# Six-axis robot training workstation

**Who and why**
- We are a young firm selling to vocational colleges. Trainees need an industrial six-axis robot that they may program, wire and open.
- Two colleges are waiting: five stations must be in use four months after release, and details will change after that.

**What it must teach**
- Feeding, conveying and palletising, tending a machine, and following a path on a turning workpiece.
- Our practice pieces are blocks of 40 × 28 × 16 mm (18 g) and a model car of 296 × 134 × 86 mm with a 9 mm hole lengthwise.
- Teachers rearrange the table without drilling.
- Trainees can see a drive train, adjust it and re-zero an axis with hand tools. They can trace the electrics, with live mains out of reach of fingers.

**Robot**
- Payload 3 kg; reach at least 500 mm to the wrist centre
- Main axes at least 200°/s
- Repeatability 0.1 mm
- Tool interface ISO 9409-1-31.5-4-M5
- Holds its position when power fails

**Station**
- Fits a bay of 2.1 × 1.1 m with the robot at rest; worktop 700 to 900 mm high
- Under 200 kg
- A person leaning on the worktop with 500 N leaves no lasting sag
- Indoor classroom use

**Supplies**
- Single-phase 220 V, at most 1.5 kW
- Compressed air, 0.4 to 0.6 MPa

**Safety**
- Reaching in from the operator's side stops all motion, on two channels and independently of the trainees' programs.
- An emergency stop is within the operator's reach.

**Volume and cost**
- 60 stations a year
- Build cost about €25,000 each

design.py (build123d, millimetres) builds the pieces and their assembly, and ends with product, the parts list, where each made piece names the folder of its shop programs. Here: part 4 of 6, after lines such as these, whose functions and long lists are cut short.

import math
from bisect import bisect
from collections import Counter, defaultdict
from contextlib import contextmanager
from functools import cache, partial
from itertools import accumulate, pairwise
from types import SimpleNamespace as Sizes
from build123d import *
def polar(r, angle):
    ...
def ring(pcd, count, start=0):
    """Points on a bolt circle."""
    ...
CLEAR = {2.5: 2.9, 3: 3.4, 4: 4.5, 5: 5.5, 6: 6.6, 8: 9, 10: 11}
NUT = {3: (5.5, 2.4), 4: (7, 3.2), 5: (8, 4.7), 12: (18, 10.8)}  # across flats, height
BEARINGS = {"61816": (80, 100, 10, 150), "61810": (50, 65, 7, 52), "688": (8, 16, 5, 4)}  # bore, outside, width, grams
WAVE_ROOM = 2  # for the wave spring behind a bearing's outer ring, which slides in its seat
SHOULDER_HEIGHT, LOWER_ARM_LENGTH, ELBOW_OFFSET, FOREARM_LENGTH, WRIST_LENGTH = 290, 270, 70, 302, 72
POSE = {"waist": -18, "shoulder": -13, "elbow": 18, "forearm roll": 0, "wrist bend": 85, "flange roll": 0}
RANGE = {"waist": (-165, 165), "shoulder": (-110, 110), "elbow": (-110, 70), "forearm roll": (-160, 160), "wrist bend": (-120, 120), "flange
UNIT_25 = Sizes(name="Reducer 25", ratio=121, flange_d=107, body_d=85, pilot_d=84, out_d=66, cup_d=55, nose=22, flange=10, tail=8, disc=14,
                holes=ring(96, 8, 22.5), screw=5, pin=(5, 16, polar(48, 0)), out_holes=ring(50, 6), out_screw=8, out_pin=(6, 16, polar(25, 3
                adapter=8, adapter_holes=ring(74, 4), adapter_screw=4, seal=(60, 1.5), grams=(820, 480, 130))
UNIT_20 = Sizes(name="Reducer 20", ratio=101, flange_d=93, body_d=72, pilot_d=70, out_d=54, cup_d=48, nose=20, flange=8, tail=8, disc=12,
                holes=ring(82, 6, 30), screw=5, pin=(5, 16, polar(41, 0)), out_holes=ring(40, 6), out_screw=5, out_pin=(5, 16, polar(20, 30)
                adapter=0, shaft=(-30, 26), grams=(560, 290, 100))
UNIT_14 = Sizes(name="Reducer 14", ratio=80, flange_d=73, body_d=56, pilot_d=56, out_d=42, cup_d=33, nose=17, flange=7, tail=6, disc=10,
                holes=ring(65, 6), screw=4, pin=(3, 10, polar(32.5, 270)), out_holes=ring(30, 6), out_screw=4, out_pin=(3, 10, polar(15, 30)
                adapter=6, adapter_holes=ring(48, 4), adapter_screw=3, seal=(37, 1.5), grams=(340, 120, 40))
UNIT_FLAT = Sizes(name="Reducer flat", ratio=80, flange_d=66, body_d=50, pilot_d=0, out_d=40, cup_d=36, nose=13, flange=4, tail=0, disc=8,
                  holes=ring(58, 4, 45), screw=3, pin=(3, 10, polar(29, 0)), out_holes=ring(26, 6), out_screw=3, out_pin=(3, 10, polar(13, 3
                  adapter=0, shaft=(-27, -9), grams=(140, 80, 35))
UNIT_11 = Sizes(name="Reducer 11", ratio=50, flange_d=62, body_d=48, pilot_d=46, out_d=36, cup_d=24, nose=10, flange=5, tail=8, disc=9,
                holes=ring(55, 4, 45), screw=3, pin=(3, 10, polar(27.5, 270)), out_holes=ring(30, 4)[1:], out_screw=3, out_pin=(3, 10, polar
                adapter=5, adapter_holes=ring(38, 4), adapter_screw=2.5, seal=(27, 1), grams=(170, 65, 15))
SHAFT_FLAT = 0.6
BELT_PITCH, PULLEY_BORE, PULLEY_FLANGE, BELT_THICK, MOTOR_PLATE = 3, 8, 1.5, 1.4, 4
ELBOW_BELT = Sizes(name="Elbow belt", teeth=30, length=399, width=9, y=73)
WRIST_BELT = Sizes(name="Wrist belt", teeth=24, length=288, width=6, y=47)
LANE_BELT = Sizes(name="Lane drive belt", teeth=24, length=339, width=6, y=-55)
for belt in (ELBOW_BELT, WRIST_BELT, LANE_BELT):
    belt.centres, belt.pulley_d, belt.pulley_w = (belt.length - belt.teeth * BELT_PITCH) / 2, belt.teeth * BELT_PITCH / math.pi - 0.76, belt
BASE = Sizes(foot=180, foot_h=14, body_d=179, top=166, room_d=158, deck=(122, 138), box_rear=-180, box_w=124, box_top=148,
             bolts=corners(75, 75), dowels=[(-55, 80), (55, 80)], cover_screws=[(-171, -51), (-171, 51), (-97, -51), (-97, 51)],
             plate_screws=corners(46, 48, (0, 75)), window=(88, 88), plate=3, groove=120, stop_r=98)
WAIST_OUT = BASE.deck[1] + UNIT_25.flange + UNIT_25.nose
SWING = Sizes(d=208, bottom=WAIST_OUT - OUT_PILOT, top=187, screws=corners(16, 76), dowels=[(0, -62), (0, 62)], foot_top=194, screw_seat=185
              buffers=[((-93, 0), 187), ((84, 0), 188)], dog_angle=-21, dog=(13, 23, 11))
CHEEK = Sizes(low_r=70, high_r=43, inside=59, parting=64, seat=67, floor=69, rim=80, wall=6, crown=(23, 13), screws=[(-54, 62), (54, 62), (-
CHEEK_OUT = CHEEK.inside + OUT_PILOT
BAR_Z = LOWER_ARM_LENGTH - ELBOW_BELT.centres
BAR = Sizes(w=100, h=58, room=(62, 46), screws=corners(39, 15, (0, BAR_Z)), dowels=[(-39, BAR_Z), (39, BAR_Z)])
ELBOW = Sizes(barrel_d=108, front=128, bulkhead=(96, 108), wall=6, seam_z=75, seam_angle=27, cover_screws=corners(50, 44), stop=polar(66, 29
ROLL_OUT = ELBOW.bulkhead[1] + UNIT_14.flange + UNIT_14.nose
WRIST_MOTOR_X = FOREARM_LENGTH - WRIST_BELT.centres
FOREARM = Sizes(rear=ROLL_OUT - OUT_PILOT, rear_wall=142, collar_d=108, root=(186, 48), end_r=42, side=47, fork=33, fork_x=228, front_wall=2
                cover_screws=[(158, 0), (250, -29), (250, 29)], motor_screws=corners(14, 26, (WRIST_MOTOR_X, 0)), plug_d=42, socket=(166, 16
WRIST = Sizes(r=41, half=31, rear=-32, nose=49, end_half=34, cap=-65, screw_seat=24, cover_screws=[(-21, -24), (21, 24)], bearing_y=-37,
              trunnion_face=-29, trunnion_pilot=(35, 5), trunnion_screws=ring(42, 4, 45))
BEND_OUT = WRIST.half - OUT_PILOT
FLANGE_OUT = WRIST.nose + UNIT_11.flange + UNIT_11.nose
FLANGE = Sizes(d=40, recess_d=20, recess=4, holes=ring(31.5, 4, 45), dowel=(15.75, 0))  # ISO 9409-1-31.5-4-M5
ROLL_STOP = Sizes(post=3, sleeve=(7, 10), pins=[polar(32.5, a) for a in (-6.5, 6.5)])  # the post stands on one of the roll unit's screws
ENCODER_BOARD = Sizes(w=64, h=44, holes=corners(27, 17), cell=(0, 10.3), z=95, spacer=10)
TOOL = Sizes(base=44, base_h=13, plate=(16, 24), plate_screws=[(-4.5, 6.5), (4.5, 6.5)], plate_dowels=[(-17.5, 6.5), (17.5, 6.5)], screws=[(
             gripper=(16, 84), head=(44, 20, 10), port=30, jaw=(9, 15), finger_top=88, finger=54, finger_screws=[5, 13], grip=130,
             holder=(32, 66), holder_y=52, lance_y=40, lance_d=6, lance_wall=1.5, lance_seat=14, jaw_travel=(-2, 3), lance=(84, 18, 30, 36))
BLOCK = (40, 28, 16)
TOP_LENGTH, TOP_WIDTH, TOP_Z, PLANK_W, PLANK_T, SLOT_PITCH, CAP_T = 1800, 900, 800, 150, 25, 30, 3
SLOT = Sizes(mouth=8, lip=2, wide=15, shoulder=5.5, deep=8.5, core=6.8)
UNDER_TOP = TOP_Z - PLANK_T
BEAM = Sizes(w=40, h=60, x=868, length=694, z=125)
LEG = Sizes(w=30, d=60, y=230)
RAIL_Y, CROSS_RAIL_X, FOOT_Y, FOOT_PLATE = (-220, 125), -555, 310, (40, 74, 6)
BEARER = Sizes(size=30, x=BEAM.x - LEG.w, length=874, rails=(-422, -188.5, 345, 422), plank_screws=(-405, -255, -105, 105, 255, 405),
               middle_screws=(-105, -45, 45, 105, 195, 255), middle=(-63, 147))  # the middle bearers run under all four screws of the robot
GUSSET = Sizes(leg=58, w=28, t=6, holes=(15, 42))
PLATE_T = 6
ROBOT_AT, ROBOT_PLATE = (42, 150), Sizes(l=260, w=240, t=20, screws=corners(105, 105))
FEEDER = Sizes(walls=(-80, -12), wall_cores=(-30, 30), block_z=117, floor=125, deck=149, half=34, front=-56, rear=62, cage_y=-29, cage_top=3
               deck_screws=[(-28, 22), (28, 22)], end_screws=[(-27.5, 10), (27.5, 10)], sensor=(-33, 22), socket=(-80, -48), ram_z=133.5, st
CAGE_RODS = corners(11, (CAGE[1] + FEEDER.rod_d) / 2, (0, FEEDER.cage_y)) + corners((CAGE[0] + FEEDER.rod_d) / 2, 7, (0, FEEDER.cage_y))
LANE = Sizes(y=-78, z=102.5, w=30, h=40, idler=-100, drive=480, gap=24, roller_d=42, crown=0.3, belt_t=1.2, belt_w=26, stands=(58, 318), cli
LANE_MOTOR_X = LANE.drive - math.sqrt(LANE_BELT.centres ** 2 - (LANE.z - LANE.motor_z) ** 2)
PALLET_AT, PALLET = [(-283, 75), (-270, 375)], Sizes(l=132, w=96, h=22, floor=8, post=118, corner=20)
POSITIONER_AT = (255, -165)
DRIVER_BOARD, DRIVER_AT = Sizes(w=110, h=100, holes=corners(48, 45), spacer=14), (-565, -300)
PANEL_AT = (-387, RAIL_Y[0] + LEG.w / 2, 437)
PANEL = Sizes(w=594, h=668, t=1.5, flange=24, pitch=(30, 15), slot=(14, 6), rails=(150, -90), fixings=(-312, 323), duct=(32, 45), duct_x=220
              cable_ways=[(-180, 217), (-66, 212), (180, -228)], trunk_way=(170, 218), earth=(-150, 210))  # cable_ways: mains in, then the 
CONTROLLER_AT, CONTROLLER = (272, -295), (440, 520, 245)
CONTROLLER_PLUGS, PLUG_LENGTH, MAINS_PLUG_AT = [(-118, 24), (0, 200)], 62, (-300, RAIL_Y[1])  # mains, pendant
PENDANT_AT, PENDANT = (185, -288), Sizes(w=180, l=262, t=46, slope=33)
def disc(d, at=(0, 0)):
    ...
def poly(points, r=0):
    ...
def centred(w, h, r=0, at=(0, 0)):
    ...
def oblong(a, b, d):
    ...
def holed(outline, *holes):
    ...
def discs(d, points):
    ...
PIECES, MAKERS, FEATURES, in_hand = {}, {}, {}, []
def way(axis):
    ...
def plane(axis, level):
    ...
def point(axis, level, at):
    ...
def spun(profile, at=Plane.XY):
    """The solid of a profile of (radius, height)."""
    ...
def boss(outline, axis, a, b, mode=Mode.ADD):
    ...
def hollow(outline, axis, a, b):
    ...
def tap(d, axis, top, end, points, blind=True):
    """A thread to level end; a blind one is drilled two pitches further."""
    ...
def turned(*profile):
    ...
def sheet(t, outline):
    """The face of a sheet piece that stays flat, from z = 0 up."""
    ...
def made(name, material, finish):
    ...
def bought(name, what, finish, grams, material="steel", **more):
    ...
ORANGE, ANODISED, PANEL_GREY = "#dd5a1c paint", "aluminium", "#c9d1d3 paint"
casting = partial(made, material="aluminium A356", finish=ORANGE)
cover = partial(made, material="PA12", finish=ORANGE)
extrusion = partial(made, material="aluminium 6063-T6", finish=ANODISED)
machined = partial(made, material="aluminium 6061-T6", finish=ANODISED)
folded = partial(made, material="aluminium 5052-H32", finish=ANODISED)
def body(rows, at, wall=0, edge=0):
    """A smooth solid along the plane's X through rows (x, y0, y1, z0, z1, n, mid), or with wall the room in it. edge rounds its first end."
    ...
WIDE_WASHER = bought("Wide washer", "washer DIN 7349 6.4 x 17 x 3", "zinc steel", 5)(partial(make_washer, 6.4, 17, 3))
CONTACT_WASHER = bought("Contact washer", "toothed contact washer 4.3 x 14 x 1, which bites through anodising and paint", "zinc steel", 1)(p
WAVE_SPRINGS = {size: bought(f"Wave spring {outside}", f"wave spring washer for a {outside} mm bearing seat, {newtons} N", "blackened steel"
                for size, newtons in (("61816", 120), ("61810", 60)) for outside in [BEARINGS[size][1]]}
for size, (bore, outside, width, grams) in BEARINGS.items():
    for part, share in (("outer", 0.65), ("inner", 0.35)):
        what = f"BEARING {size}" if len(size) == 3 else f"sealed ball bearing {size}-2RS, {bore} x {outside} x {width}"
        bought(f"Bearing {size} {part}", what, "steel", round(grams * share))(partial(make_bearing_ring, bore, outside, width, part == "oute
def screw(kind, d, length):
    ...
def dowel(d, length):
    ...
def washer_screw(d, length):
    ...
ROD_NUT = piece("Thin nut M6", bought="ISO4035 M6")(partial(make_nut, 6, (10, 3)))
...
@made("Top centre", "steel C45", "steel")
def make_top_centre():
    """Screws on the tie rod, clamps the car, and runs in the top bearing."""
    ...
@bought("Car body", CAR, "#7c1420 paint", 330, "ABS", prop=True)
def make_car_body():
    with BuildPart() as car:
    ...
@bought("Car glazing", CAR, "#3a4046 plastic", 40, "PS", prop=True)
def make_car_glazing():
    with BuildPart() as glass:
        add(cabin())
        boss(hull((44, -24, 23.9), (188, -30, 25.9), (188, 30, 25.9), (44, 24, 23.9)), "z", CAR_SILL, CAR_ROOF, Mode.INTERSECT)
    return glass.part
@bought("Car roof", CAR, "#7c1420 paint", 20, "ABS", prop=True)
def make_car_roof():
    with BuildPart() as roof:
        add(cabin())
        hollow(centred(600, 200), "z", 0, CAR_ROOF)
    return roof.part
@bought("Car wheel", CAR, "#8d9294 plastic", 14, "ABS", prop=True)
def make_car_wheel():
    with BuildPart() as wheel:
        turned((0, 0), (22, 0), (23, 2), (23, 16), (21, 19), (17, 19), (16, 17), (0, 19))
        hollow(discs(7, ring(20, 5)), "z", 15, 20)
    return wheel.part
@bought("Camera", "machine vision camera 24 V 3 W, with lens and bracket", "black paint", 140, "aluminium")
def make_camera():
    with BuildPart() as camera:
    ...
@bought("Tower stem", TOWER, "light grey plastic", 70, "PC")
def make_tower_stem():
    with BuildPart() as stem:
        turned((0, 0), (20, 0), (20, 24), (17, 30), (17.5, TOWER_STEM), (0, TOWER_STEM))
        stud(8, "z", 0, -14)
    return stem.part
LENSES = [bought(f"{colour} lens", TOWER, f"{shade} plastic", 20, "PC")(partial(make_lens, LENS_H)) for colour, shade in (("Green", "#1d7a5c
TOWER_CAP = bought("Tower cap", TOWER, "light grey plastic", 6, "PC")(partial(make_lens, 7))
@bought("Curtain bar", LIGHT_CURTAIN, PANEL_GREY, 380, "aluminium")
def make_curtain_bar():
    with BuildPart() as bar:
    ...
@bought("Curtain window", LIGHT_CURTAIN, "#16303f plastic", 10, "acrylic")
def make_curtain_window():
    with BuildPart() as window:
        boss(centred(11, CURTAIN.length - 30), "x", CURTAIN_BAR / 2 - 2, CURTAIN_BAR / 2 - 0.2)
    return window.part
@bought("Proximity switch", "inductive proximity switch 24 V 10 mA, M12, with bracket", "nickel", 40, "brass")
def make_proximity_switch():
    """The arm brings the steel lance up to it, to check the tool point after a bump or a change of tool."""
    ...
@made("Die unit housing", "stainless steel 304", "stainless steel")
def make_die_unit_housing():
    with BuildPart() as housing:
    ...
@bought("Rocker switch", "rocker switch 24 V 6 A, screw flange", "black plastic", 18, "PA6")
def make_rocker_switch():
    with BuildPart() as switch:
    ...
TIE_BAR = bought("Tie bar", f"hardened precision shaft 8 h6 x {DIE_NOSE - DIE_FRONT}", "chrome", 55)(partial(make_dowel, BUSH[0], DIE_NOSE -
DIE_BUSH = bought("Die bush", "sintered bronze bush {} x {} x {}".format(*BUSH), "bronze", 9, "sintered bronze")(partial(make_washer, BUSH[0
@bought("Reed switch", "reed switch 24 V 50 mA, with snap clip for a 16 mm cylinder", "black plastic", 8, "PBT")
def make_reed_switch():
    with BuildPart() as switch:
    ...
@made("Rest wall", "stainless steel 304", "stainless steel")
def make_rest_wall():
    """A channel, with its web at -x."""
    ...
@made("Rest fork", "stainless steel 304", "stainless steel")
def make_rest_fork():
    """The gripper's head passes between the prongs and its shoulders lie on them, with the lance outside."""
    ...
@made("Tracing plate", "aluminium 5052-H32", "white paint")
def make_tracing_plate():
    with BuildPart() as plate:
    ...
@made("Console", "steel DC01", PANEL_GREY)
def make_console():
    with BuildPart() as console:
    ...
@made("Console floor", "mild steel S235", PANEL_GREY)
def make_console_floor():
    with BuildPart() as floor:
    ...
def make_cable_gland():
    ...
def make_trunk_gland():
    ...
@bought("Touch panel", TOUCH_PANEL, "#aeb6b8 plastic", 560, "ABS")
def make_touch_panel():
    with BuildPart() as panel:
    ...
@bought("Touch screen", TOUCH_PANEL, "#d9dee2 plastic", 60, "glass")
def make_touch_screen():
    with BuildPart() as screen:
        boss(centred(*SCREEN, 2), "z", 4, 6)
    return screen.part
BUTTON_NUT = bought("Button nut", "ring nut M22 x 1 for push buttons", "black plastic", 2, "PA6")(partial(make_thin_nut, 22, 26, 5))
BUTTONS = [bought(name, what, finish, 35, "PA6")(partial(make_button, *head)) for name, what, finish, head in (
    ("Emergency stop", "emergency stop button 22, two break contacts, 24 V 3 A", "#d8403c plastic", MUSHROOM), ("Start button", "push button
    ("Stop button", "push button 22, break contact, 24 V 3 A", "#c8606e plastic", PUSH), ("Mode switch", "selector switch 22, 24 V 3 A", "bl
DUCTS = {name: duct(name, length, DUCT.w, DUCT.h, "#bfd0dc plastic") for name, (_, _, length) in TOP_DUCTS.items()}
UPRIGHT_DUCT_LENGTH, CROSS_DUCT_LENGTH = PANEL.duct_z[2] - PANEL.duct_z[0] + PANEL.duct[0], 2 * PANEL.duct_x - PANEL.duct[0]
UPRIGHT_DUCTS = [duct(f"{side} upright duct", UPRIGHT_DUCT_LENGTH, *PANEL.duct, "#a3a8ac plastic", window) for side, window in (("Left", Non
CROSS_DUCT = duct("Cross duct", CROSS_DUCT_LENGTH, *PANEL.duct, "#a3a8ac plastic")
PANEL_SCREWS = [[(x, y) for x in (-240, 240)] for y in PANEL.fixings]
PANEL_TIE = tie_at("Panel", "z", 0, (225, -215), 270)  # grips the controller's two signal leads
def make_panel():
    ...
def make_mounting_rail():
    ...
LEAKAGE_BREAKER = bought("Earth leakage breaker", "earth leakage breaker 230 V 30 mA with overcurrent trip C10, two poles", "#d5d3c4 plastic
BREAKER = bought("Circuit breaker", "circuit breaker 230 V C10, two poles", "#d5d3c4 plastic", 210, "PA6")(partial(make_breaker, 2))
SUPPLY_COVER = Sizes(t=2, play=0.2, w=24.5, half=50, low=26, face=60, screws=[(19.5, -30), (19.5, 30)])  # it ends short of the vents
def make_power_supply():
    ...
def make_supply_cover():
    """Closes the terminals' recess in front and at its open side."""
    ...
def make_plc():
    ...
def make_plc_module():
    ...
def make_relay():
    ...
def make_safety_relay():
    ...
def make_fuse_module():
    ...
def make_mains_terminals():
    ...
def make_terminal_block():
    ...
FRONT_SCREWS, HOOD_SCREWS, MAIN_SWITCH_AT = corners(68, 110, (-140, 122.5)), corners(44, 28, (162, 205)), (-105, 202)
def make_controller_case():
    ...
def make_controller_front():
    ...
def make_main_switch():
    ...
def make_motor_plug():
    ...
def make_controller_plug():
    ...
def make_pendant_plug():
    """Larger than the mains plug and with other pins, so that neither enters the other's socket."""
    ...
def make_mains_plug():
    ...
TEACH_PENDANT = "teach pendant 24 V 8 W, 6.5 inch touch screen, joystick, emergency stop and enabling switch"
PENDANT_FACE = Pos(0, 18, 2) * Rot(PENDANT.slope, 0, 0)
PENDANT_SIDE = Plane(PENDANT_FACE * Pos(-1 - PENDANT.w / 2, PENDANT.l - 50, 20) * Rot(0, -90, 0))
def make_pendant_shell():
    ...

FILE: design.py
@bought("Pendant screen", TEACH_PENDANT, "#5c6163 plastic", 110, "glass")
def make_pendant_screen():
    with BuildPart() as screen:
        boss(centred(112, 140, 4, (0, 100)), Plane(PENDANT_FACE), PENDANT.t - 3, PENDANT.t - 2)
    return screen.part


@bought("Pendant stop", TEACH_PENDANT, "#c8281e plastic", 40, "PA6")
def make_pendant_stop():
    with BuildPart() as stop:
        add(spun([(0, 0), (9, 0), (9, 4), (19, 5), (19, 16), (9, 16), (9, 22), (17, 23), (17, 31), (11, 36), (0, 37)], PENDANT_SIDE))
    return stop.part


VALVE_SCREWS, VALVE_PLACES = [(-50, 0), (50, 0)], (-33, -11, 11, 33)


@bought("Valve bank", "valve manifold with four 5/2 solenoid valves, 24 V 2.5 W, M5 ports, with vacuum ejector", "#1e2124 plastic", 520, "aluminium")
def make_valve_bank():
    with BuildPart() as bank:
        boss(holed(centred(114, 56, 2), *discs(CLEAR[5], VALVE_SCREWS)), "z", 0, 18)
        boss([centred(19, 62, 2, (x, -6)) for x in VALVE_PLACES], "z", 18, 46)
        boss([centred(20, 30, 2, (x, 40)) for x in VALVE_PLACES], "z", 18, 56)
        boss(discs(9, [(x, y) for x in VALVE_PLACES for y in (-22, 0)]), "z", 46, 56)
    return bank.part


REGULATOR_SCREWS = [(-21, 0), (21, 0)]


@bought("Regulator", "air regulator 0.05 to 0.7 MPa with shut-off, coupling nipple and twin 6 mm outlet", "black plastic", 120, "aluminium")
def make_regulator():
    with BuildPart() as regulator:
        boss(holed(centred(54, 30, 4), *discs(CLEAR[5], REGULATOR_SCREWS)), "z", 0, 4)
        turned((0, 4), (14, 4), (14, 20), (11, 22), (12, 36), (9, 39), (0, 39))
        boss(oblong((-6, 12), (6, 12), 11), "y", -22, 0)
        boss(disc(11, (0, 12)), "y", 0, 22)
        boss(disc(8, (0, 12)), "y", 22, 42)  # takes the room's air hose
    return regulator.part


SPEED_CONTROL_SCREWS = [(-36, 0), (36, 0)]


@bought("Speed controller", "stepper and DC speed controller 24 V 3 A", ANODISED, 150, "aluminium")
def make_speed_controller():
    with BuildPart() as unit:
        boss(holed(centred(86, 50, 3), *discs(CLEAR[5], SPEED_CONTROL_SCREWS)), "z", 0, 3)
        boss(centred(58, 50), "z", 3, 42)
        hollow([centred(3, 50, at=(7 * k, 0)) for k in range(-3, 4)], "z", 32, 42)
    return unit.part


TABLE_TERMINAL_SCREWS = [(0, -30), (0, 30)]


@bought("Table terminals", "terminal block, 3 x 12 ways and three common bars, 24 V 10 A, with screw flanges", "#2c7a4e plastic", 90, "PA6")
def make_table_terminals():
    with BuildPart() as block:
        boss(holed(centred(32, 76, 3), *discs(CLEAR[5], TABLE_TERMINAL_SCREWS)), "z", 0, 3)
        boss(poly([(-16, 3), (16, 3), (16, 22), (6, 22), (6, 32), (-6, 32), (-6, 22), (-16, 22)]), "y", -23, 23)
        hollow(discs(2.5, [(x, 3.6 * k - 19.8) for x in (-11, 0, 11) for k in range(12)]), "z", 18, 32)
    return block.part


CARRIER_SCREWS = [(0, -15), (0, 15)]


@folded("Board carrier")
def make_board_carrier():
    with BuildPart() as plate:
        sheet(3, holed(centred(DRIVER_BOARD.w + 6, DRIVER_BOARD.h + 6, 3), *discs(CLEAR[5], CARRIER_SCREWS)))
        tap(3, "z", 3, 0, DRIVER_BOARD.holes, blind=False)
    return plate.part


@made("Lane driver board", "FR4", "green")
def make_lane_driver_board():
    return board(DRIVER_BOARD)


# ================================================================ Putting it together
PLACES, BODIES, JOINS, JOINTS, COUPLES, DRIVES, STOPS, ORDER = defaultdict(list), defaultdict(list), [], [], [], [], [], [[]]
PLUGS = {}  # the frames of each axis's power and feedback plug


def xyz(v):
    return [round(c, 4) + 0.0 for c in v]


def site(side, level, at=(0, 0), x_dir=None):
    """A place on the face that looks toward side ("z", "-y", ... or a plane), with its z pointing out."""
    axis = side if isinstance(side, Plane) else side[-1]
    return Plane(point(axis, level, at), x_dir or plane(axis, level).x_dir, way(side)).location


def copies(name):
    return [place * MAKERS[name]() for place in PLACES[name]]


class Link:
    """A frame on one body. Its methods place copies, and list each step in the order of assembly."""

    def __init__(self, body, frame=Location()):
        self.body, self.frame = body, frame

    def at(self, place=Location(), body=None):
        return Link(body or self.body, self.frame * place)

    def spot(self, *p):
        return xyz((self.frame * Pos(*p)).position)

    def toward(self, side):
        return xyz((self.frame * Pos(way(side))).position - self.frame.position)

    def copy(self, make, place=Location()):
        PLACES[make.name].append(self.frame * place)
        name = f"{make.name}-{len(PLACES[make.name])}"
        BODIES[self.body].append(name)
        return name

    def step(self, names, side="z", travel=60, **more):
        ORDER[-1].append({"put": list(names), "from": self.toward(side), "travel": travel, **more})
        return names

    def put(self, make, place=Location(), side="z", travel=60):
        return self.step([self.copy(make, place)], side, travel)[0]

    def several(self, make, side, level, points, travel=30, x_dir=None):
        return self.step([self.copy(make, site(side, level, p, x_dir)) for p in points], side, travel)

    def screws(self, kind, d, length, side, level, points, travel=0):
        return self.several(screw(kind, d, length), side, level, points, length + 10 + travel)

    def slot_nuts(self, d, side, level, points, along):
        """Each drops into its slot and is turned a quarter."""
        for p in points:
            place = site(side, level, p, way(along))
            self.step([self.copy(SLOT_NUTS[d], place)], side, 12, turn={"at": self.spot(*place.position), "axis": self.toward(side), "angle": 90})

    def wind(self, make, place):
        ORDER[-1].append({"put": [name := self.copy(make, place)], "in_place": "wound"})
        return name

    @contextmanager
    def aside(self, name, side="z", travel=200, **more):
        ORDER.append([])
        yield
        steps = ORDER.pop()
        ORDER[-1].append({"group": name, "steps": steps})
        self.step([f"@{name}"], side, travel, **more)

    @contextmanager
    def bolted(self, points, level, length, d=5, kind="Cap"):
        """What is put meanwhile is screwed to the top's slots."""
        for p in points:
            bench.slot_nuts(d, "z", TOP_Z, [self.spot(*p)[:2]], "x")
        yield
        self.screws(kind, d, length, "z", level, points)

    def joint(self, name, moves, side="z", kind="hinge", **more):
        JOINTS.append({"name": name, "type": kind, "on": self.body, "moves": moves, "at": self.spot(0, 0, 0), "axis": self.toward(side), **more})


def join(a, b, how):
    JOINS.extend([one, b, how] for one in ([a] if isinstance(a, str) else a))


def bearing(size, outer, inner, side="z", travel=30):
    return outer.step([outer.copy(MAKERS[f"Bearing {size} outer"]), inner.copy(MAKERS[f"Bearing {size} inner"])], side, travel)


bench = Link("bench")
BODIES[bench.body] = []
top = bench.at(Pos(0, 0, TOP_Z))
ALONG_X, ALONG_Y = Rot(0, 90, 0) * Rot(0, 0, 90), Rot(-90, 0, 0) * Rot(0, 0, 180)  # a profile's length, with its y upward


def end_screws(link, side, face, points):
    """In the cores of profiles that end at that face. Their heads slide into the next profile's slot, and are tightened through its cross holes."""
    link.screws("Button", 8, 20, side, face + SLOT.lip * (-1 if side[0] == "-" else 1), points)


def fit_lower_frame():
    bench.put(make_cross_rail, Pos(CROSS_RAIL_X, RAIL_Y[0] + LEG.w / 2, BEAM.z) * ALONG_Y)
    rails, under = [], BEAM.z - BEAM.h / 2
    for side, y, face in zip(("-y", "y"), RAIL_Y, (RAIL_Y[0] + LEG.w / 2, RAIL_Y[1] - LEG.w / 2)):
        end_screws(bench, side, face, [(CROSS_RAIL_X, BEAM.z)])
        rails.append(bench.put(make_lower_rail, Pos(-RAIL_LENGTH / 2, y, BEAM.z) * ALONG_X, "x", 330))
    for k, out in ((-1, "-x"), (1, "x")):
        x = k * BEAM.x
        end_screws(bench, out, k * RAIL_LENGTH / 2, [(y, BEAM.z) for y in RAIL_Y])
        beam = bench.put(make_foot_beam, Pos(x, -BEAM.length / 2, BEAM.z) * ALONG_Y, "y", 500)
        for j, end in ((-1, "-y"), (1, "y")):
            with bench.aside(f"leg {out} {end}", end, 160):
                bench.put(make_leg, Pos(x, j * LEG.y, BEAM_TOP) * Rot(0, 0, 90 + 90 * k))
                end_screws(bench, "-z", BEAM_TOP, [(x, j * LEG.y)])
            foot = bench.at(Pos(x, j * FOOT_Y))
            foot.slot_nuts(6, "-z", under, FOOT_SCREWS, "y")
            foot.put(make_foot_plate, Pos(0, 0, under - FOOT_PLATE[2]), "-z")
            foot.screws("Countersunk", 6, 12, "-z", under - FOOT_PLATE[2], FOOT_SCREWS)
            with foot.aside(f"foot {out} {end}", "-z", 40):
                foot.step([foot.copy(make_foot_pad), foot.copy(make_foot_stud)])
                foot.put(NUTS[12], Pos(0, 0, under - FOOT_PLATE[2] - NUT[12][1]))
            join(bench.put(BEAM_CAP, site(end, j * BEAM.length / 2, (x, BEAM.z)), end, 20), beam, "press")
    return rails


panel = bench.at(Pos(*PANEL_AT) * Rot(90, 0, 0))
RAIL_DEVICES = [{"leakage breaker": (LEAKAGE_BREAKER, -196), "breaker": (BREAKER, -123), "mains terminals": (make_mains_terminals, -86), "supply": (make_power_supply, -44),
                 "fuses": (make_fuse_module, 108), "trunk terminals": (make_terminal_block, 142)},
                {"PLC": (make_plc, -192), "output module": (make_plc_module, -66), "safety relay": (make_safety_relay, -16), **{f"relay {k + 1}": (make_relay, 12 + 31 * k) for k in range(4)},
                 "controller terminals": (make_terminal_block, 142)}]
EARTH_LUGS = [(1 + NUT[4][1] + n * LUG_T, side) for n, side in enumerate((-1, 1))]  # on the stud's front: the level of each lug, and the way along x that it points

def fit_panel():
    panel.slot_nuts(5, "-z", 0, PANEL_SCREWS[0], "x")
    with panel.aside("panel", "-z", 120):
        sheet_copy = panel.put(make_panel, Pos(0, 0, -PANEL.t))
        for make, thread, points in ((make_cable_gland, 16, PANEL.cable_ways), (make_trunk_gland, 20, [PANEL.trunk_way])):
            panel.several(make, "-z", -PANEL.t, points)
            panel.several(THIN_NUTS[thread], "z", 0, points)
        panel.several(make_earth_lug, "-z", -PANEL.t, [PANEL.earth], x_dir=(-1, 0, 0))
        panel.screws("Button", 4, 16, "-z", -PANEL.t - LUG_T, [PANEL.earth])
        panel.several(CONTACT_WASHER, "z", 0, [PANEL.earth])
        panel.several(NUTS[4], "z", 1, [PANEL.earth])
        for level, side in EARTH_LUGS:
            panel.several(make_earth_lug, "z", level, [PANEL.earth], x_dir=(0, -side, 0))
        panel.several(NUTS[4], "z", EARTH_LUGS[1][0] + LUG_T, [PANEL.earth])
        fit_tie(panel, PANEL_TIE)
        panel.several(NUTS[3], "-z", -PANEL.t, [PANEL_TIE.screw])
        for y, devices in zip(PANEL.rails, RAIL_DEVICES):
            rail, screws = panel.put(make_mounting_rail, Pos(0, y)), [(x, y) for x in PANEL.rail_screws]
            panel.screws("Button", 4, 8, "z", 1, screws)
            panel.several(NUTS[4], "-z", -PANEL.t, screws)
            for make, x in devices.values():
                join(panel.put(make, Pos(x, y), travel=100), rail, "snap")
        for k, make in zip((-1, 1), UPRIGHT_DUCTS):
            join(panel.put(make, Pos(k * PANEL.duct_x, PANEL.duct_z[0] - PANEL.duct[0] / 2) * Rot(0, 0, 90), travel=100), sheet_copy, "glue")
        for y in PANEL.duct_z:
            join(panel.put(CROSS_DUCT, Pos(-CROSS_DUCT_LENGTH / 2, y), travel=100), sheet_copy, "glue")
        supply = panel.at(Pos(RAIL_DEVICES[0]["supply"][1], PANEL.rails[0]))
        supply.put(make_supply_cover)
        supply.screws("Button", 3, 6, "z", SUPPLY_COVER.face + SUPPLY_COVER.t, SUPPLY_COVER.screws)
    panel.screws("Button", 5, 8, "-z", -PANEL.t, PANEL_SCREWS[0])


controller = bench.at(Pos(*CONTROLLER_AT, BEAM_TOP))
pendant = bench.at(Pos(*PENDANT_AT, BEAM_TOP + CONTROLLER[2]))


def fit_controller(rails):
    case = controller.put(make_controller_case)
    for make in (make_controller_front, make_main_switch, make_motor_plug):
        controller.put(make, side="-y")
    controller.screws("Button", 4, 12, "-y", 8, FRONT_SCREWS + HOOD_SCREWS, 100)
    controller.step([controller.copy(make, site("-y", level, at)) for make, level, at in zip((make_controller_plug, make_pendant_plug), (8, 14), CONTROLLER_PLUGS)], "-y")
    join(bench.put(make_mains_plug, Pos(*MAINS_PLUG_AT, BEAM_TOP)), rails[1], "rests")
    for rail in rails:
        join(case, rail, "rests")
    shell, *_ = pendant.step([pendant.copy(make) for make in (make_pendant_shell, make_pendant_screen, make_pendant_stop)])
    join(shell, case, "rests")


BENCH_EARTH = (PANEL_AT[0] + PANEL.earth[0] + 40, BEARER.rails[1])


def fit_top():
    half, under = BEARER.size / 2, UNDER_TOP - BEARER.size
    with bench.aside("upper frame", travel=60):
        bench.put(make_inner_rail, Pos(-TOP_RAIL_LENGTH / 2, BEARER.rails[1], BEARER_Z) * ALONG_X)
        for n, x in enumerate(BEARER.middle, 1):
            with bench.aside(f"middle bearer {n}", "x", 920):
                bench.put(make_middle_bearer, Pos(x, MIDDLE_START, BEARER_Z) * ALONG_Y)
                for y, out in ((MIDDLE_START, "-y"), (MIDDLE_START + MIDDLE_LENGTH, "y")):
                    end_screws(bench, out, y, [(x, BEARER_Z)])
        bench.put(make_inner_rail, Pos(-TOP_RAIL_LENGTH / 2, BEARER.rails[2], BEARER_Z) * ALONG_X, "x", 1010)
        bench.slot_nuts(5, "-y", BEARER.rails[1] - half, [(PANEL_AT[0] + x, BEARER_Z) for x, _ in PANEL_SCREWS[1]], "x")
        bearers = []
        for k, out in ((-1, "-x"), (1, "x")):
            end_screws(bench, out, k * TOP_RAIL_LENGTH / 2, [(y, BEARER_Z) for y in BEARER.rails[1:3]])
            bearers.append(bench.put(make_end_bearer, Pos(k * BEARER.x, -BEARER.length / 2, BEARER_Z) * ALONG_Y, "-y", 660))
        for j, end, y in zip((-1, 1), ("-y", "y"), BEARER.rails[::3]):
            with bench.aside(f"edge rail {end}", end, 40):
                bench.put(make_edge_rail, Pos(-TOP_RAIL_LENGTH / 2, y, BEARER_Z) * ALONG_X)
                for k, out in ((-1, "-x"), (1, "x")):
                    end_screws(bench, out, k * TOP_RAIL_LENGTH / 2, [(y, BEARER_Z)])
            for k, bearer in zip((-1, 1), bearers):
                join(bench.put(SQUARE_CAP, site(end, j * BEARER.length / 2, (k * BEARER.x, BEARER_Z)), end, 20), bearer, "press")
    bench.slot_nuts(4, "-z", under, [BENCH_EARTH], "x")
    bench.several(CONTACT_WASHER, "-z", under, [BENCH_EARTH])
    bench.several(make_earth_lug, "-z", under - 1, [BENCH_EARTH], x_dir=(0, -1, 0))
    bench.screws("Cap", 4, 10, "-z", under - 1 - LUG_T, [BENCH_EARTH])
    panel.screws("Button", 5, 8, "z", 0, PANEL_SCREWS[1])
    for k in (-1, 1):
        for y in (-LEG.y, LEG.y):
            corner = bench.at(Pos(k * (BEARER.x + half), y, under) * Rot(0, 0, 90 + 90 * k) * Rot(180, 0, 0))
            corner.slot_nuts(6, "z", 0, [(GUSSET.holes[0], 0)], "y")
            corner.slot_nuts(6, "x", 0, [(0, GUSSET.holes[1])], "z")
            corner.put(make_gusset)
            corner.screws("Cap", 6, 12, "z", GUSSET.t, [(GUSSET.holes[0], 0)], 40)
            corner.screws("Cap", 6, 12, "x", GUSSET.t, [(0, GUSSET.holes[1])], 60)
    fixings = [(k * BEARER.x, y) for k in (-1, 1) for y in BEARER.plank_screws] + [(x, y) for x in BEARER.middle for y in BEARER.middle_screws]
    for n in range(TOP_WIDTH // PLANK_W):
        y = (n + 0.5) * PLANK_W - TOP_WIDTH / 2
        with bench.aside(f"plank {n + 1}", travel=40):
            plank = bench.put(make_plank, Pos(-PLANK_LENGTH / 2, y, UNDER_TOP) * ALONG_X)
            bench.slot_nuts(6, "-z", UNDER_TOP, [p for p in fixings if abs(p[1] - y) < PLANK_W / 2], "x")
            for k, end in ((-1, "-x"), (1, "x")):
                join(bench.put(PLANK_CAP, site(end, k * PLANK_LENGTH / 2, (y, UNDER_TOP + PLANK_T / 2), (0, k, 0)), end, 20), plank, "press")
    bench.several(WIDE_WASHER, "-z", under, fixings, 130)
    bench.screws("Cap", 6, 40, "-z", under - 3, fixings, 80)


def plank_under(y):
    return f"Plank-{int((y + TOP_WIDTH / 2) // PLANK_W) + 1}"


# ---- The arm's frames, in its pose. Screws of drives and pulleys go in with thread locker, and the motors' faces with liquid gasket
base = top.at(Pos(*ROBOT_AT, ROBOT_PLATE.t) * Rot(0, 0, -90))
turret = base.at(Rot(0, 0, POSE["waist"]), "turret")
lower_arm = turret.at(Pos(0, 0, SHOULDER_HEIGHT) * Rot(0, POSE["shoulder"], 0), "lower arm")
elbow = lower_arm.at(Pos(0, 0, LOWER_ARM_LENGTH) * Rot(0, POSE["elbow"], 0), "elbow")
forearm = elbow.at(Pos(0, 0, ELBOW_OFFSET) * Rot(POSE["forearm roll"], 0, 0), "forearm")
wrist = forearm.at(Pos(FOREARM_LENGTH, 0, 0) * Rot(0, POSE["wrist bend"], 0), "wrist")
tool = wrist.at(Pos(WRIST_LENGTH, 0, 0) * Rot(POSE["flange roll"], 0, 0) * site("x", 0, x_dir=(0, 0, -1)), "flange")
connector_plate = base.at(site("-x", BASE.box_rear, x_dir=(0, -1, 0)))
encoder_board = connector_plate.at(site("-z", -ENCODER_BOARD.spacer, (0, ENCODER_BOARD.z)))
RATINGS = {"waist": (67, 167, 250), "shoulder": (67, 167, 250), "elbow": (35, 82, 250), "forearm roll": (7.8, 23, 320), "wrist bend": (7.7, 16, 320), "flange roll": (3.4, 8.3, 420)}  # N m, N m, degrees a second


def axis_joint(name, link, moves, side, motor):
    link.joint(name, moves, side, range=[end - POSE[name] for end in RANGE[name]])
    DRIVES.append(dict(zip(("rated", "peak", "speed"), RATINGS[name]), joint=name, by=motor, brake=True))


def tie_site(tie):
    flat = plane(tie.side if isinstance(tie.side, Plane) else tie.side[-1], 0)
    return site(tie.side, tie.level, tie.at, flat.from_local_coords(Vector(*polar(1, tie.turn))) - flat.origin)


def fit_tie(link, tie):
    foot = link.at(tie_site(tie))
    foot.put(tie.make, travel=40)
    foot.screws("Button", 3, 8, "z", TIE.t, [(TIE.screw, 0)], 20)


def fit_motor(m, face, rotor_body):
    """Returns its stator, rotor and resolver."""
    stator, rotor, _, resolver = face.step([face.copy(m.stator), face.at(body=rotor_body).copy(m.rotor), face.copy(m.brake_case), face.copy(m.resolver_case)])
    return stator, rotor, resolver


def fit_plugs(name, m, face, resolver):
    """Once the motor is in; each is reached with the cover next to it off, the waist's through the base's hatch."""
    PLUGS[name] = [face.at(place) for place in motor_sockets(m)]
    for socket, make in zip(PLUGS[name], MOTOR_PLUGS):
        moves = [(socket, "z", 8), (base, "-x", 100), (base, "z", 140)]
        more = {"path": [xyz(Vector(link.toward(side)) * far) for link, side, far in moves]} if name == "waist" else {}
        join(socket.step([socket.copy(make)], travel=8, **more), resolver, "snap")


def fit_unit(u, fixed, moving, rotor):
    """With its two pins pressed in; the three frames lie on its output face. Returns housing, flexspline and wave generator."""
    parts = fixed.step([fixed.copy(u.housing), moving.copy(u.flexspline), rotor.copy(u.cam)], travel=40)
    side, level = ("-z", -u.nose - u.flange + u.pin[1] / 2) if u.tail else ("z", -u.nose - u.pin[1] / 2)
    join(fixed.several(dowel(*u.pin[:2]), side, level, [u.pin[2]]), parts[0], "press")
    join(moving.several(dowel(*u.out_pin[:2]), "z", -u.out_pin[1] / 2, [u.out_pin[2]]), parts[1], "press")
    return parts


def fit_direct_drive(name, u, fixed, moving, lengths, travel, turn=0, but=None):
    """Motor, adapter and unit, built aside and put in motor first; fixed and moving lie on the output face, and the motor is turned by turn.
    lengths: of the motor's, the adapter's and the flange's screws; but: the flange's hole that stays free."""
    m, rotor = u.motor, fixed.at(Rot(0, 0, turn), f"{name} rotor")
    face = fixed.at(Pos(0, 0, -unit_length(u) - u.adapter) * Rot(0, 0, turn))
    with fixed.aside(f"{name} drive", travel=travel):
        *motor, resolver = fit_motor(m, face, rotor.body)
        face.put(u.plate, travel=40)
        face.screws("Cap", m.screw, lengths[0], "-z", -m.flange, ring(m.pcd, 4, 45), m.case)
        face.put(u.o_ring, Pos(0, 0, u.adapter + 0.4 * u.seal[1]), travel=30)
        with fixed.aside(f"{name} unit", travel=40):
            _, cup, cam = fit_unit(u, fixed, moving, rotor)
        face.screws("Cap", u.adapter_screw, lengths[1], "-z", 0, u.adapter_holes, m.case)
        rotor.screws("Cap", m.end_screw, 8, "z", shaft_end(u) + 2, [(0, 0)], 20)
    fixed.screws("Cap", u.screw, lengths[2], "z", -u.nose, [at for k, at in enumerate(u.holes) if k != but], 20)
    fit_plugs(name, m, face, resolver)
    axis_joint(name, fixed, moving.body, "z", motor)
    fixed.joint(rotor.body, rotor.body)
    COUPLES.append({"follows": rotor.body, "drive": name, "ratio": -u.ratio, "between": [cam, cup], "unit": True})


def fit_pulley(belt, make, shaft):
    pulley, length = shaft.put(make, travel=30), 8 if belt.teeth > 24 else 6
    shaft.screws("Set", 3, length, "x", PULLEY_BORE / 2 - SHAFT_FLAT + length, [(0, belt.pulley_w / 2)])
    return pulley


def fit_belt_drive(name, belt, m, plate, face, level, screws):
    """face lies under the motor plate, at that level, with x toward the unit's input. Returns the motor."""
    rotor, shaft = face.at(Pos(0, 0, belt.y - level), f"{name} rotor"), face.at(Pos(belt.centres, 0, belt.y - level) * Rot(0, 0, 180), f"{name} input")
    driven = fit_pulley(belt, belt.plain_pulley, shaft)
    with face.aside(f"{name} motor", travel=130):
        *motor, resolver = fit_motor(m, face, rotor.body)
        face.put(plate, travel=30)
        face.screws("Cap", m.screw, 10, "-z", -m.flange, ring(m.pcd, 4, 45), m.case)
        driver = fit_pulley(belt, belt.pulley, rotor)
    screws()
    fit_plugs(name, m, face, resolver)
    loop = face.wind(belt.loop, Pos(0, 0, belt.y - level + (belt.pulley_w - belt.width) / 2))
    face.at(Pos(belt.centres, 0, 0)).joint(shaft.body, shaft.body)
    face.joint(rotor.body, rotor.body)
    COUPLES.append({"follows": rotor.body, "drive": shaft.body, "between": [driver, driven], "belt": loop})
    return motor


def fit_base():
    plate = top.at(Pos(*ROBOT_AT))
    with plate.bolted(ROBOT_PLATE.screws, ROBOT_PLATE.t - 7, 20, 6):
        plate_copy = plate.put(make_robot_plate)
    join(base.several(dowel(6, 16), "z", -9, BASE.dowels), plate_copy, "press")
    base.put(make_base)
    fit_tie(base, BASE_TIE)
    base.screws("Cap", 10, 30, "z", BASE.foot_h, BASE.bolts)
    base.put(WAIST_STOP, Pos(*WAIST_STOP_AT, BASE.box_top))
    with connector_plate.aside("connector plate", travel=50):
        connector_plate.put(make_connector_plate)
        for make, thread, points in ((MOTOR_CONNECTOR, 32, [MOTOR_SOCKET]), (SIGNAL_CONNECTOR, 16, [SIGNAL_SOCKET]), (make_bulkhead_union, 8, BASE_AIR)):
            connector_plate.several(make, "z", BASE.plate, points)
            connector_plate.several(THIN_NUTS[thread], "-z", 0, points)
        connector_plate.screws("Button", 4, 10, "z", BASE.plate, [EARTH_STUD])
        connector_plate.several(make_earth_lug, "-z", 0, [EARTH_STUD], x_dir=(0, 1, 0))
        connector_plate.several(NUTS[4], "-z", -LUG_T, [EARTH_STUD])
        connector_plate.several(SPACERS[ENCODER_BOARD.spacer], "-z", 0, BOARD_SPACERS)
        encoder_board.put(make_encoder_board)
        connector_plate.screws("Button", 3, 6, "-z", -ENCODER_BOARD.spacer - 1.6, BOARD_SPACERS)
    connector_plate.screws("Button", 4, 8, "z", BASE.plate, BASE.plate_screws)


def fit_turret():
    fit_direct_drive("waist", UNIT_25, base.at(site("z", WAIST_OUT)), turret.at(site("z", WAIST_OUT)), (14, 14, 20), 170, turn=90)
    base.put(make_base_cover, Pos(0, 0, BASE.box_top))
    base.screws("Button", 4, 10, "z", BASE.box_top + 4, BASE.cover_screws)
    with turret.aside("swing plate", travel=30):
        plate = turret.put(make_swing_plate)
        fit_tie(turret, WAIST_TIE)
        turret.step([turret.copy(SHOULDER_BUFFER, Pos(*at, level)) for at, level in SWING.buffers])
        join(turret.several(dowel(6, 16), "z", SWING.top - 10, SWING.dowels), plate, "press")
    turret.several(washer_screw(UNIT_25.out_screw, 25), "z", SWING.screw_seat, UNIT_25.out_holes, 35)
    turret.put(make_swing_housing)
    turret.screws("Cap", 6, 16, "z", SWING.foot_top, SWING.screws)
    fit_direct_drive("shoulder", UNIT_25, turret.at(site("y", CHEEK_OUT, SHOULDER)), lower_arm.at(site("y", CHEEK_OUT)), (14, 14, 20), 170)


def fit_support_bearing(size, link, level, at, outer_body, spigot):
    """Its inner ring is pressed on the spigot, up to level, before the seat for its outer ring comes over it."""
    inner = link.at(site("-y", level, at))
    join(bearing(size, inner.at(body=outer_body), inner)[1], spigot, "press")


def fit_lower_arm():
    fit_support_bearing("61816", turret, BEARING_Y, SHOULDER, lower_arm.body, "Swing housing-1")
    with lower_arm.aside("lower arm", "y", 140):
        arm = lower_arm.put(make_lower_arm)
        lower_arm.several(ELBOW_STOP, "-y", CHEEK.inside, [ELBOW_STOP_AT])
        join(lower_arm.several(dowel(6, 16), "-y", 9 - CHEEK.inside, BAR.dowels), arm, "press")
    lower_arm.several(washer_screw(UNIT_25.out_screw, 16), "y", CHEEK.seat, UNIT_25.out_holes)
    unit, output, u = elbow.at(site("y", CHEEK_OUT)), lower_arm.at(site("y", CHEEK_OUT, ELBOW_AXIS)), UNIT_20
    with lower_arm.aside("elbow housing", "-y", 160):
        housing = elbow.put(make_elbow_housing)
        fit_support_bearing("61810", elbow, BEARING_Y, (0, 0), lower_arm.body, housing)
        with unit.aside("elbow unit", travel=70):
            ring_gear, _, cam = fit_unit(u, unit, output, output.at(Rot(0, 0, 90), "elbow input"))
        unit.screws("Cap", u.screw, 16, "z", -u.nose, u.holes, 20)
    lower_arm.at(Pos(0, 0, LOWER_ARM_LENGTH)).several(washer_screw(u.out_screw, 14), "y", CHEEK.seat, u.out_holes)
    with lower_arm.aside("lower arm plate", "-y", 50):
        lower_arm.put(make_lower_arm_plate)
        for size, at in (("61816", (0, 0)), ("61810", ELBOW_AXIS)):
            lower_arm.several(WAVE_SPRINGS[size], "y", BEARING_Y - BEARINGS[size][2] - WAVE_ROOM, [at])
    lower_arm.screws("Cap", 5, 20, "-y", -CHEEK.seat, BAR.screws)
    for tie in ARM_TIES:
        fit_tie(lower_arm, tie)
    motor = fit_belt_drive("elbow", ELBOW_BELT, u.motor, make_elbow_motor_plate, lower_arm.at(site("y", CHEEK.seat, (0, BAR_Z), (0, 0, 1))), CHEEK.seat,
                           partial(lower_arm.screws, "Cap", 4, 12, "y", CHEEK.seat + MOTOR_PLATE, BAR.screws))
    axis_joint("elbow", lower_arm.at(Pos(0, 0, LOWER_ARM_LENGTH)), elbow.body, "y", motor)
    COUPLES.append({"follows": "elbow input", "drive": "elbow", "ratio": u.ratio, "between": [cam, ring_gear], "unit": True})


def fit_forearm():
    roll, post = elbow.at(site("x", ROLL_OUT, ROLL_AXIS)), [UNIT_14.holes[ROLL_STOP.post]]
    fit_direct_drive("forearm roll", UNIT_14, roll, forearm.at(site("x", ROLL_OUT)), (10, 12, 16), 140, but=ROLL_STOP.post)
    roll.several(ROLL_POST, "z", -UNIT_14.nose, post)
    roll.screws("Cap", UNIT_14.screw, 25, "z", ROLL_STOP.sleeve[1] - UNIT_14.nose, post)
    fit_tie(elbow, ELBOW_TIE)
    with forearm.aside("forearm", "x", 60):
        arm, u = forearm.put(make_forearm), UNIT_FLAT
        join(forearm.several(dowel(5, 16), "-x", FOREARM.rear + 9, ROLL_STOP.pins), arm, "press")
        fit_tie(forearm, ROLL_TIE)
    forearm.screws("Cap", UNIT_14.out_screw, 16, "x", FOREARM.rear_wall, UNIT_14.out_holes, 90)
    join(forearm.put(make_blanking_plug, site("x", FOREARM.fork_x), "x", 20), arm, "snap")
    wrist.put(make_wrist_body, side="x", travel=100)
    unit = forearm.at(site("-y", BEND_OUT, WRIST_AXIS))
    with forearm.aside("bend unit", "y", 40):
        _, cup, cam = fit_unit(u, unit, wrist.at(site("-y", BEND_OUT)), unit.at(Rot(0, 0, 180), "wrist bend input"))
    forearm.at(Pos(FOREARM_LENGTH, 0, 0)).screws("Cap", u.screw, 10, "y", BEND_FLANGE + u.flange, u.holes)
    wrist.screws("Cap", u.out_screw, 10, "-y", WRIST.screw_seat, u.out_holes, 70)
    forearm.several(WAVE_SPRINGS["61810"], "-y", WRIST.bearing_y + WAVE_ROOM, [WRIST_AXIS])
    with wrist.aside("trunnion", "-y", 30):
        inner = wrist.at(site("y", TRUNNION_Y))
        trunnion = inner.put(make_wrist_trunnion)
        join(bearing("61810", inner.at(body=forearm.body), inner)[1], trunnion, "press")
    wrist.screws("Cap", 3, 25, "-y", TRUNNION_Y - TRUNNION_FLANGE, WRIST.trunnion_screws)
    motor = fit_belt_drive("wrist bend", WRIST_BELT, u.motor, make_wrist_motor_plate, forearm.at(site("y", FOREARM.motor_seat, (WRIST_MOTOR_X, 0))), FOREARM.motor_seat,
                           partial(forearm.screws, "Cap", 3, 10, "y", FOREARM.motor_seat + MOTOR_PLATE, FOREARM.motor_screws))
    axis_joint("wrist bend", forearm.at(Pos(FOREARM_LENGTH, 0, 0)), wrist.body, "y", motor)
    COUPLES.append({"follows": "wrist bend input", "drive": "wrist bend", "ratio": -u.ratio, "between": [cam, cup], "unit": True})
    forearm.several(SIGNAL_CONNECTOR, "z", FOREARM.pad_z, [FOREARM.socket])
    forearm.several(make_bulkhead_union, "z", FOREARM.pad_z, FOREARM.air)
    forearm.several(make_earth_lug, "-y", -FOREARM.side, [FOREARM.earth], x_dir=(0, 0, 1))
    forearm.screws("Cap", 4, 8, "-y", -FOREARM.side - LUG_T, [FOREARM.earth])
    fit_tie(forearm, WRIST_TIE)
    fit_direct_drive("flange roll", UNIT_11, wrist.at(site("x", FLANGE_OUT)), tool.at(Pos(0, 0, FLANGE_OUT - WRIST_LENGTH)), (8, 10, 12), 130)
    flange_copy = tool.put(make_tool_flange)
    tool.screws("Cap", UNIT_11.out_screw, 10, "z", -3.5, UNIT_11.out_holes)
    join(tool.put(make_sealing_cap, Pos(0, 0, -FLANGE.recess - 3.5)), flange_copy, "press")
    join(tool.several(dowel(5, 10), "z", -5, [FLANGE.dowel]), flange_copy, "press")


def fit_covers():
    for side, k, spin in (("y", 1, 0), ("-y", -1, 180)):
        lower_arm.put(make_lower_arm_cover, Rot(0, 0, spin), side, 30)
        lower_arm.screws("Button", 4, 10, side, k * (CHEEK.rim + 4), CHEEK.screws, 15)
        forearm.put(make_forearm_cover, Rot(spin, 0, 0), side, 30)
        forearm.screws("Button", 3, 10, side, k * (FOREARM.side + 4), FOREARM.cover_screws, 10)
    elbow.put(make_elbow_cover, side=SEAM)
    elbow.screws("Cap", 4, 10, SEAM, 4, ELBOW.cover_screws, 50)
    wrist.put(make_wrist_cover, side="-x")
    wrist.screws("Cap", 3, 10, "-x", WRIST.rear - 4, WRIST.cover_screws, 30)


lance = tool.at(Pos(0, TOOL.lance_y, TOOL.holder[1] - TOOL.lance_seat))


def fit_tool():
    adapter, (inner, outer) = tool.put(make_gripper_adapter), TOOL.plate
    tool.screws("Button", 5, 20, "z", TOOL.base_h, FLANGE.holes)
    join(tool.several(dowel(4, 16), "y", inner - 9, TOOL.plate_dowels), adapter, "press")
    jaws = [tool.at(Rot(0, 0, spin), f"{name} jaw") for name, spin in (("front", 0), ("rear", 180))]
    with tool.aside("tool", "y", 80):
        plate = tool.put(make_tool_plate)
        join(tool.several(dowel(4, 16), "y", inner - 4, TOOL.dowels), plate, "press")
        case, *slides = tool.step([tool.copy(make_gripper_body), *(jaw.copy(make_gripper_jaw) for jaw in jaws)], "-y")
        tool.several(make_air_fitting, "x", 20, [(0, TOOL.port)])
        with tool.aside("lance", "y", 30):
            holder = tool.put(make_lance_holder)
            join(tube := lance.put(make_lance, travel=20), holder, "glue")
            tool.several(make_air_fitting, "-z", TOOL.holder[0], [(0, TOOL.lance_y)])
            cup = lance.at(Pos(lance_path() @ 1) * Rot(TOOL.lance[1], 0, 0))
            join(cup.put(make_suction_cup, travel=10), tube, "press")
        tool.screws("Cap", 4, 45, "y", TOOL.holder_y, TOOL.screws)
        for jaw, slide in zip(jaws, slides):
            jaw.put(make_finger, Pos(TOOL.jaw[1], 0, TOOL.finger_top), "x", 20)
            jaw.screws("Countersunk", 3, 12, "x", TOOL.jaw[1] + 6, [(0, TOOL.finger_top + z) for z in TOOL.finger_screws])
            jaw.at(Pos(9, 0, TOOL.gripper[1] - 4), tool.body).joint(jaw.body, jaw.body, "x", "slide", range=list(TOOL.jaw_travel))
            DRIVES.append({"joint": jaw.body, "by": [case, slide], "rated": 42, "peak": 58, "speed": 60})
            STOPS.append({"joint": jaw.body, "at": TOOL.jaw_travel[1], "between": [slide, case]})
    tool.screws("Cap", 4, 16, "y", outer, TOOL.plate_screws)


def fit_cylinder(name, nose, stroke):
    """Screwed into the plate at nose, with its throttles and the lock nut on its rod."""
    ram = nose.at(body=name)
    barrel, rod = nose.step([nose.copy(make_cylinder_barrel), ram.copy(make_cylinder_rod)], travel=50)
    nose.several(make_throttle, "y", 9, [(0, z) for z in CYLINDER_PORTS])
    ram.put(ROD_NUT, Pos(0, 0, ROD_SCREWED_IN - ROD_TIP), "-z", 20)
    nose.joint(name, name, "-z", "slide", range=[0, stroke])
    DRIVES.append({"joint": name, "by": [barrel, rod], "rated": 85, "peak": 120, "speed": 200})
    STOPS.append({"joint": name, "at": 0, "between": [rod, barrel]})
    return barrel, rod


def fit_feeder(feeder, name):
    f, deck, ram = FEEDER, FEEDER.deck + PLATE_T, f"{name} pusher"
    with feeder.bolted(f.table_screws, PLATE_T, 12), feeder.aside(f"{name} stand", travel=20):
        feeder.put(make_feeder_base)
        feeder.step([feeder.copy(make, Pos(x, 0, PLATE_T)) for make, x in zip((make_tall_wall, make_short_wall), f.walls)])
        feeder.screws("Countersunk", 5, 16, "-z", 0, [(x, y) for x in f.walls for y in f.wall_cores])
    block = feeder.at(Pos(0, 0, f.block_z))
    with block.aside(f"{name} channel"):
        block.put(make_slide_block)
        block.put(make_photoelectric_sensor, site("-x", -f.half, f.sensor, (0, -1, 0)), "-x")
        block.screws("Cap", 3, 16, "-x", -f.half - SENSOR.t, FEEDER_SENSOR_SCREWS)
    feeder.screws("Countersunk", 5, 20, "z", f.floor, FLOOR_SCREWS, 20)
    nose = feeder.at(site("y", f.rear + PLATE_T, (0, f.ram_z), (-1, 0, 0)))
    with block.aside(f"{name} cylinder", "y", 70):
        block.put(make_cylinder_plate, site("-y", f.rear + PLATE_T))
        barrel, rod = fit_cylinder(ram, nose, f.stroke)
        nose.at(body=ram).put(make_pusher, Pos(0, 0, ROD_SCREWED_IN - ROD_TIP), "-z", 20)
    block.screws("Cap", 4, 12, "y", f.rear + PLATE_T, f.end_screws)
    STOPS.append({"joint": ram, "at": f.stroke, "between": [rod, barrel]})
    with feeder.aside(f"{name} deck", travel=40):
        feeder.put(make_feeder_deck, Pos(0, 0, f.deck))
        feeder.put(make_sensor_socket, Pos(0, 0, f.deck), "-z", 20)
        feeder.screws("Button", 3, 12, "z", deck, SOCKET_SCREWS)
    feeder.screws("Countersunk", 5, 16, "z", deck, [(f.walls[0], y) for y in f.wall_cores])
    feeder.screws("Countersunk", 4, 12, "z", deck, f.deck_screws)
    feeder.screws("Set", 3, 12, "z", deck + 6.5, CAGE_RODS)  # studs, set with thread locker
    feeder.several(make_cage_rod, "z", deck, CAGE_RODS)
    feeder.put(make_cage_frame, Pos(0, 0, f.cage_top))
    feeder.screws("Button", 3, 10, "z", f.cage_top + 4, CAGE_RODS)

def fit_lane(feeder, name):
    lane, half, rear = feeder.at(Pos(0, LANE.y, LANE.z)), LANE.w / 2, LANE.w / 2 + PLATE_T
    stand_y = LANE.y - half - 2 * STAND_T
    stands = [feeder.at(Pos(x, stand_y)) for x in LANE.stands]
    wheels = [lane.at(site("y", 0, (x, 0)), f"{name} {part}") for x, part in ((LANE.idler, "idler"), (LANE.drive, "drive"))]
    rollers, jack = [], LANE.idler + LANE.plate_length

    def side_plates(side, k):
        for x, inward in ((LANE.idler, 1), (LANE.drive, -1)):
            screws = [(x + inward * s, 0) for s in LANE.plate_screws]
            lane.slot_nuts(5, side, k * half, screws, "x")
            lane.put(make_lane_end_plate, site("-y" if k > 0 else "y", k * rear, (x, 0), (inward, 0, 0)), side, 30)
            lane.screws("Button", 5, 12, side, k * rear, screws)
        for x in LANE.clips:
            lane.slot_nuts(5, side, k * half, [(x, 0)], "x")
            lane.put(make_guide_clip, site("-y", k * GUIDE_Y + PLATE_T / 2, (x, 0)), side)
            lane.screws("Button", 5, 12, side, k * rear, [(x, 0)])
            if x == LANE.clips[0]:
                lane.screws("Cap", 3, 30, "x", jack + 30, [(k * GUIDE_Y, LANE.jack_z)])

    with feeder.bolted([(x, stand_y + STAND_SCREW) for x in LANE.stands], STAND_T, 10), lane.aside(name, "-y", path=[[0, -20, 0], [0, 0, 380]]):
        lane.put(make_lane_bed, Pos(LANE.idler + LANE.gap, 0, 0) * ALONG_X)
        side_plates("y", 1)
        for wheel, make in zip(wheels, (make_idler_roller, make_drive_roller)):
            with lane.aside(wheel.body, "-y", 80):
                rollers.append(wheel.put(make))
                for side, k in (("z", 1), ("-z", -1)):
                    inner = wheel.at(site(side, k * half))
                    join(bearing("688", inner.at(body=lane.body), inner)[1], rollers[-1], "press")
        belt = lane.wind(CONVEYOR_BELT, site("y", -LANE.belt_w / 2, (LANE.idler, 0)))
        side_plates("-y", -1)
        for x, stand in zip(LANE.stands, stands):
            lane.slot_nuts(5, "-y", -half, [(x, 0)], "x")
            stand.put(make_lane_stand, side="-y")
            lane.screws("Button", 5, 10, "-y", -half - STAND_T, [(x, 0)])
        face = feeder.at(site("y", LANE.y + half, (LANE_MOTOR_X, LANE.motor_z), (-1, 0, 0)))
        shaft = face.at(body=f"{name} motor")
        face.slot_nuts(5, "z", 0, LANE_MOTOR_HANGS, "x")
        with face.aside(f"{name} motor", travel=90):
            motor = face.step([face.copy(make_gear_motor_case), shaft.copy(make_gear_motor_shaft)])
            face.put(make_lane_motor_plate)
            face.screws("Button", 3, 10, "z", 4, LANE_MOTOR_SCREWS)
            driver = fit_pulley(LANE_BELT, LANE_BELT.pulley, shaft.at(Pos(0, 0, LANE_BELT.y - LANE.y - half)))
        face.screws("Button", 5, 12, "z", 4, LANE_MOTOR_HANGS)
        driven = fit_pulley(LANE_BELT, LANE_BELT.plain_pulley, wheels[1].at(Pos(0, 0, LANE_BELT.y - LANE.y)))
        loop = feeder.wind(LANE_BELT.loop, site("y", LANE_BELT.y + (LANE_BELT.pulley_w - LANE_BELT.width) / 2, (LANE_MOTOR_X, LANE.motor_z), (LANE.drive - LANE_MOTOR_X, 0, LANE.z - LANE.motor_z)))
        lane.step([lane.copy(make, Pos(0, k * GUIDE_Y, LANE.h / 2)) for make, k in ((make_front_guide, -1), (make_rear_guide, 1))])
        rail_top = LANE.h / 2 + LANE.guide_h
        lane.screws("Cap", 3, 20, "z", rail_top, [*((x, -GUIDE_Y) for x in LANE.clips), (LANE.clips[1], GUIDE_Y)])
        stop = lane.at(Pos(GUIDE_SCREWS[2], 0, rail_top))
        stop.put(make_lane_stop)
        stop.screws("Cap", 3, 35, "z", LANE_STOP.h, STOP_SCREWS)
        stop.put(make_photoelectric_sensor, site("x", LANE_STOP.t / 2, (0, STOP_SENSOR[0][1])), "x")
        stop.screws("Cap", 3, 20, "x", LANE_STOP.t / 2 + SENSOR.t, STOP_SENSOR)
        face.slot_nuts(5, "z", 0, [GUARD_SCREW], "x")
        face.put(make_belt_guard, travel=30)
        face.screws("Cap", 5, 20, "z", 14, [GUARD_SCREW])
    for wheel in (*wheels, shaft):
        wheel.at(body=lane.body).joint(wheel.body, wheel.body)
    DRIVES.append({"joint": shaft.body, "by": motor, "rated": 0.8, "peak": 2, "speed": 720})
    COUPLES.extend([{"follows": wheels[1].body, "drive": shaft.body, "between": [driven, driver], "belt": loop}, {"follows": wheels[0].body, "drive": wheels[1].body, "between": rollers, "belt": belt}])


def fit_pallet(stand, colour):
    high = PLATE_T + PALLET.post
    with stand.bolted(PALLET_SCREWS, PLATE_T, 12), stand.aside(f"{colour} pallet post", travel=20):
        stand.put(make_pallet_foot)
        stand.put(make_pallet_post, Pos(0, 0, PLATE_T))
        stand.screws("Countersunk", 5, 16, "-z", 0, WALL_SCREWS)
    below = [stand.put(make_pallet, Pos(0, 0, high))] * 9
    stand.screws("Countersunk", 5, 20, "z", high + PALLET.floor, WALL_SCREWS)
    for layer, make in enumerate((BLOCKS["Red"], BLOCKS[colour])):
        blocks = stand.several(make, "z", high + PALLET.floor + layer * BLOCK[2], [(i * (BLOCK[0] + 0.6), j * (BLOCK[1] + 0.6)) for i in (-1, 0, 1) for j in (-1, 0, 1)])
        JOINS.extend([a, b, "rests"] for a, b in zip(blocks, below))
        below = blocks


positioner = top.at(Pos(*POSITIONER_AT))
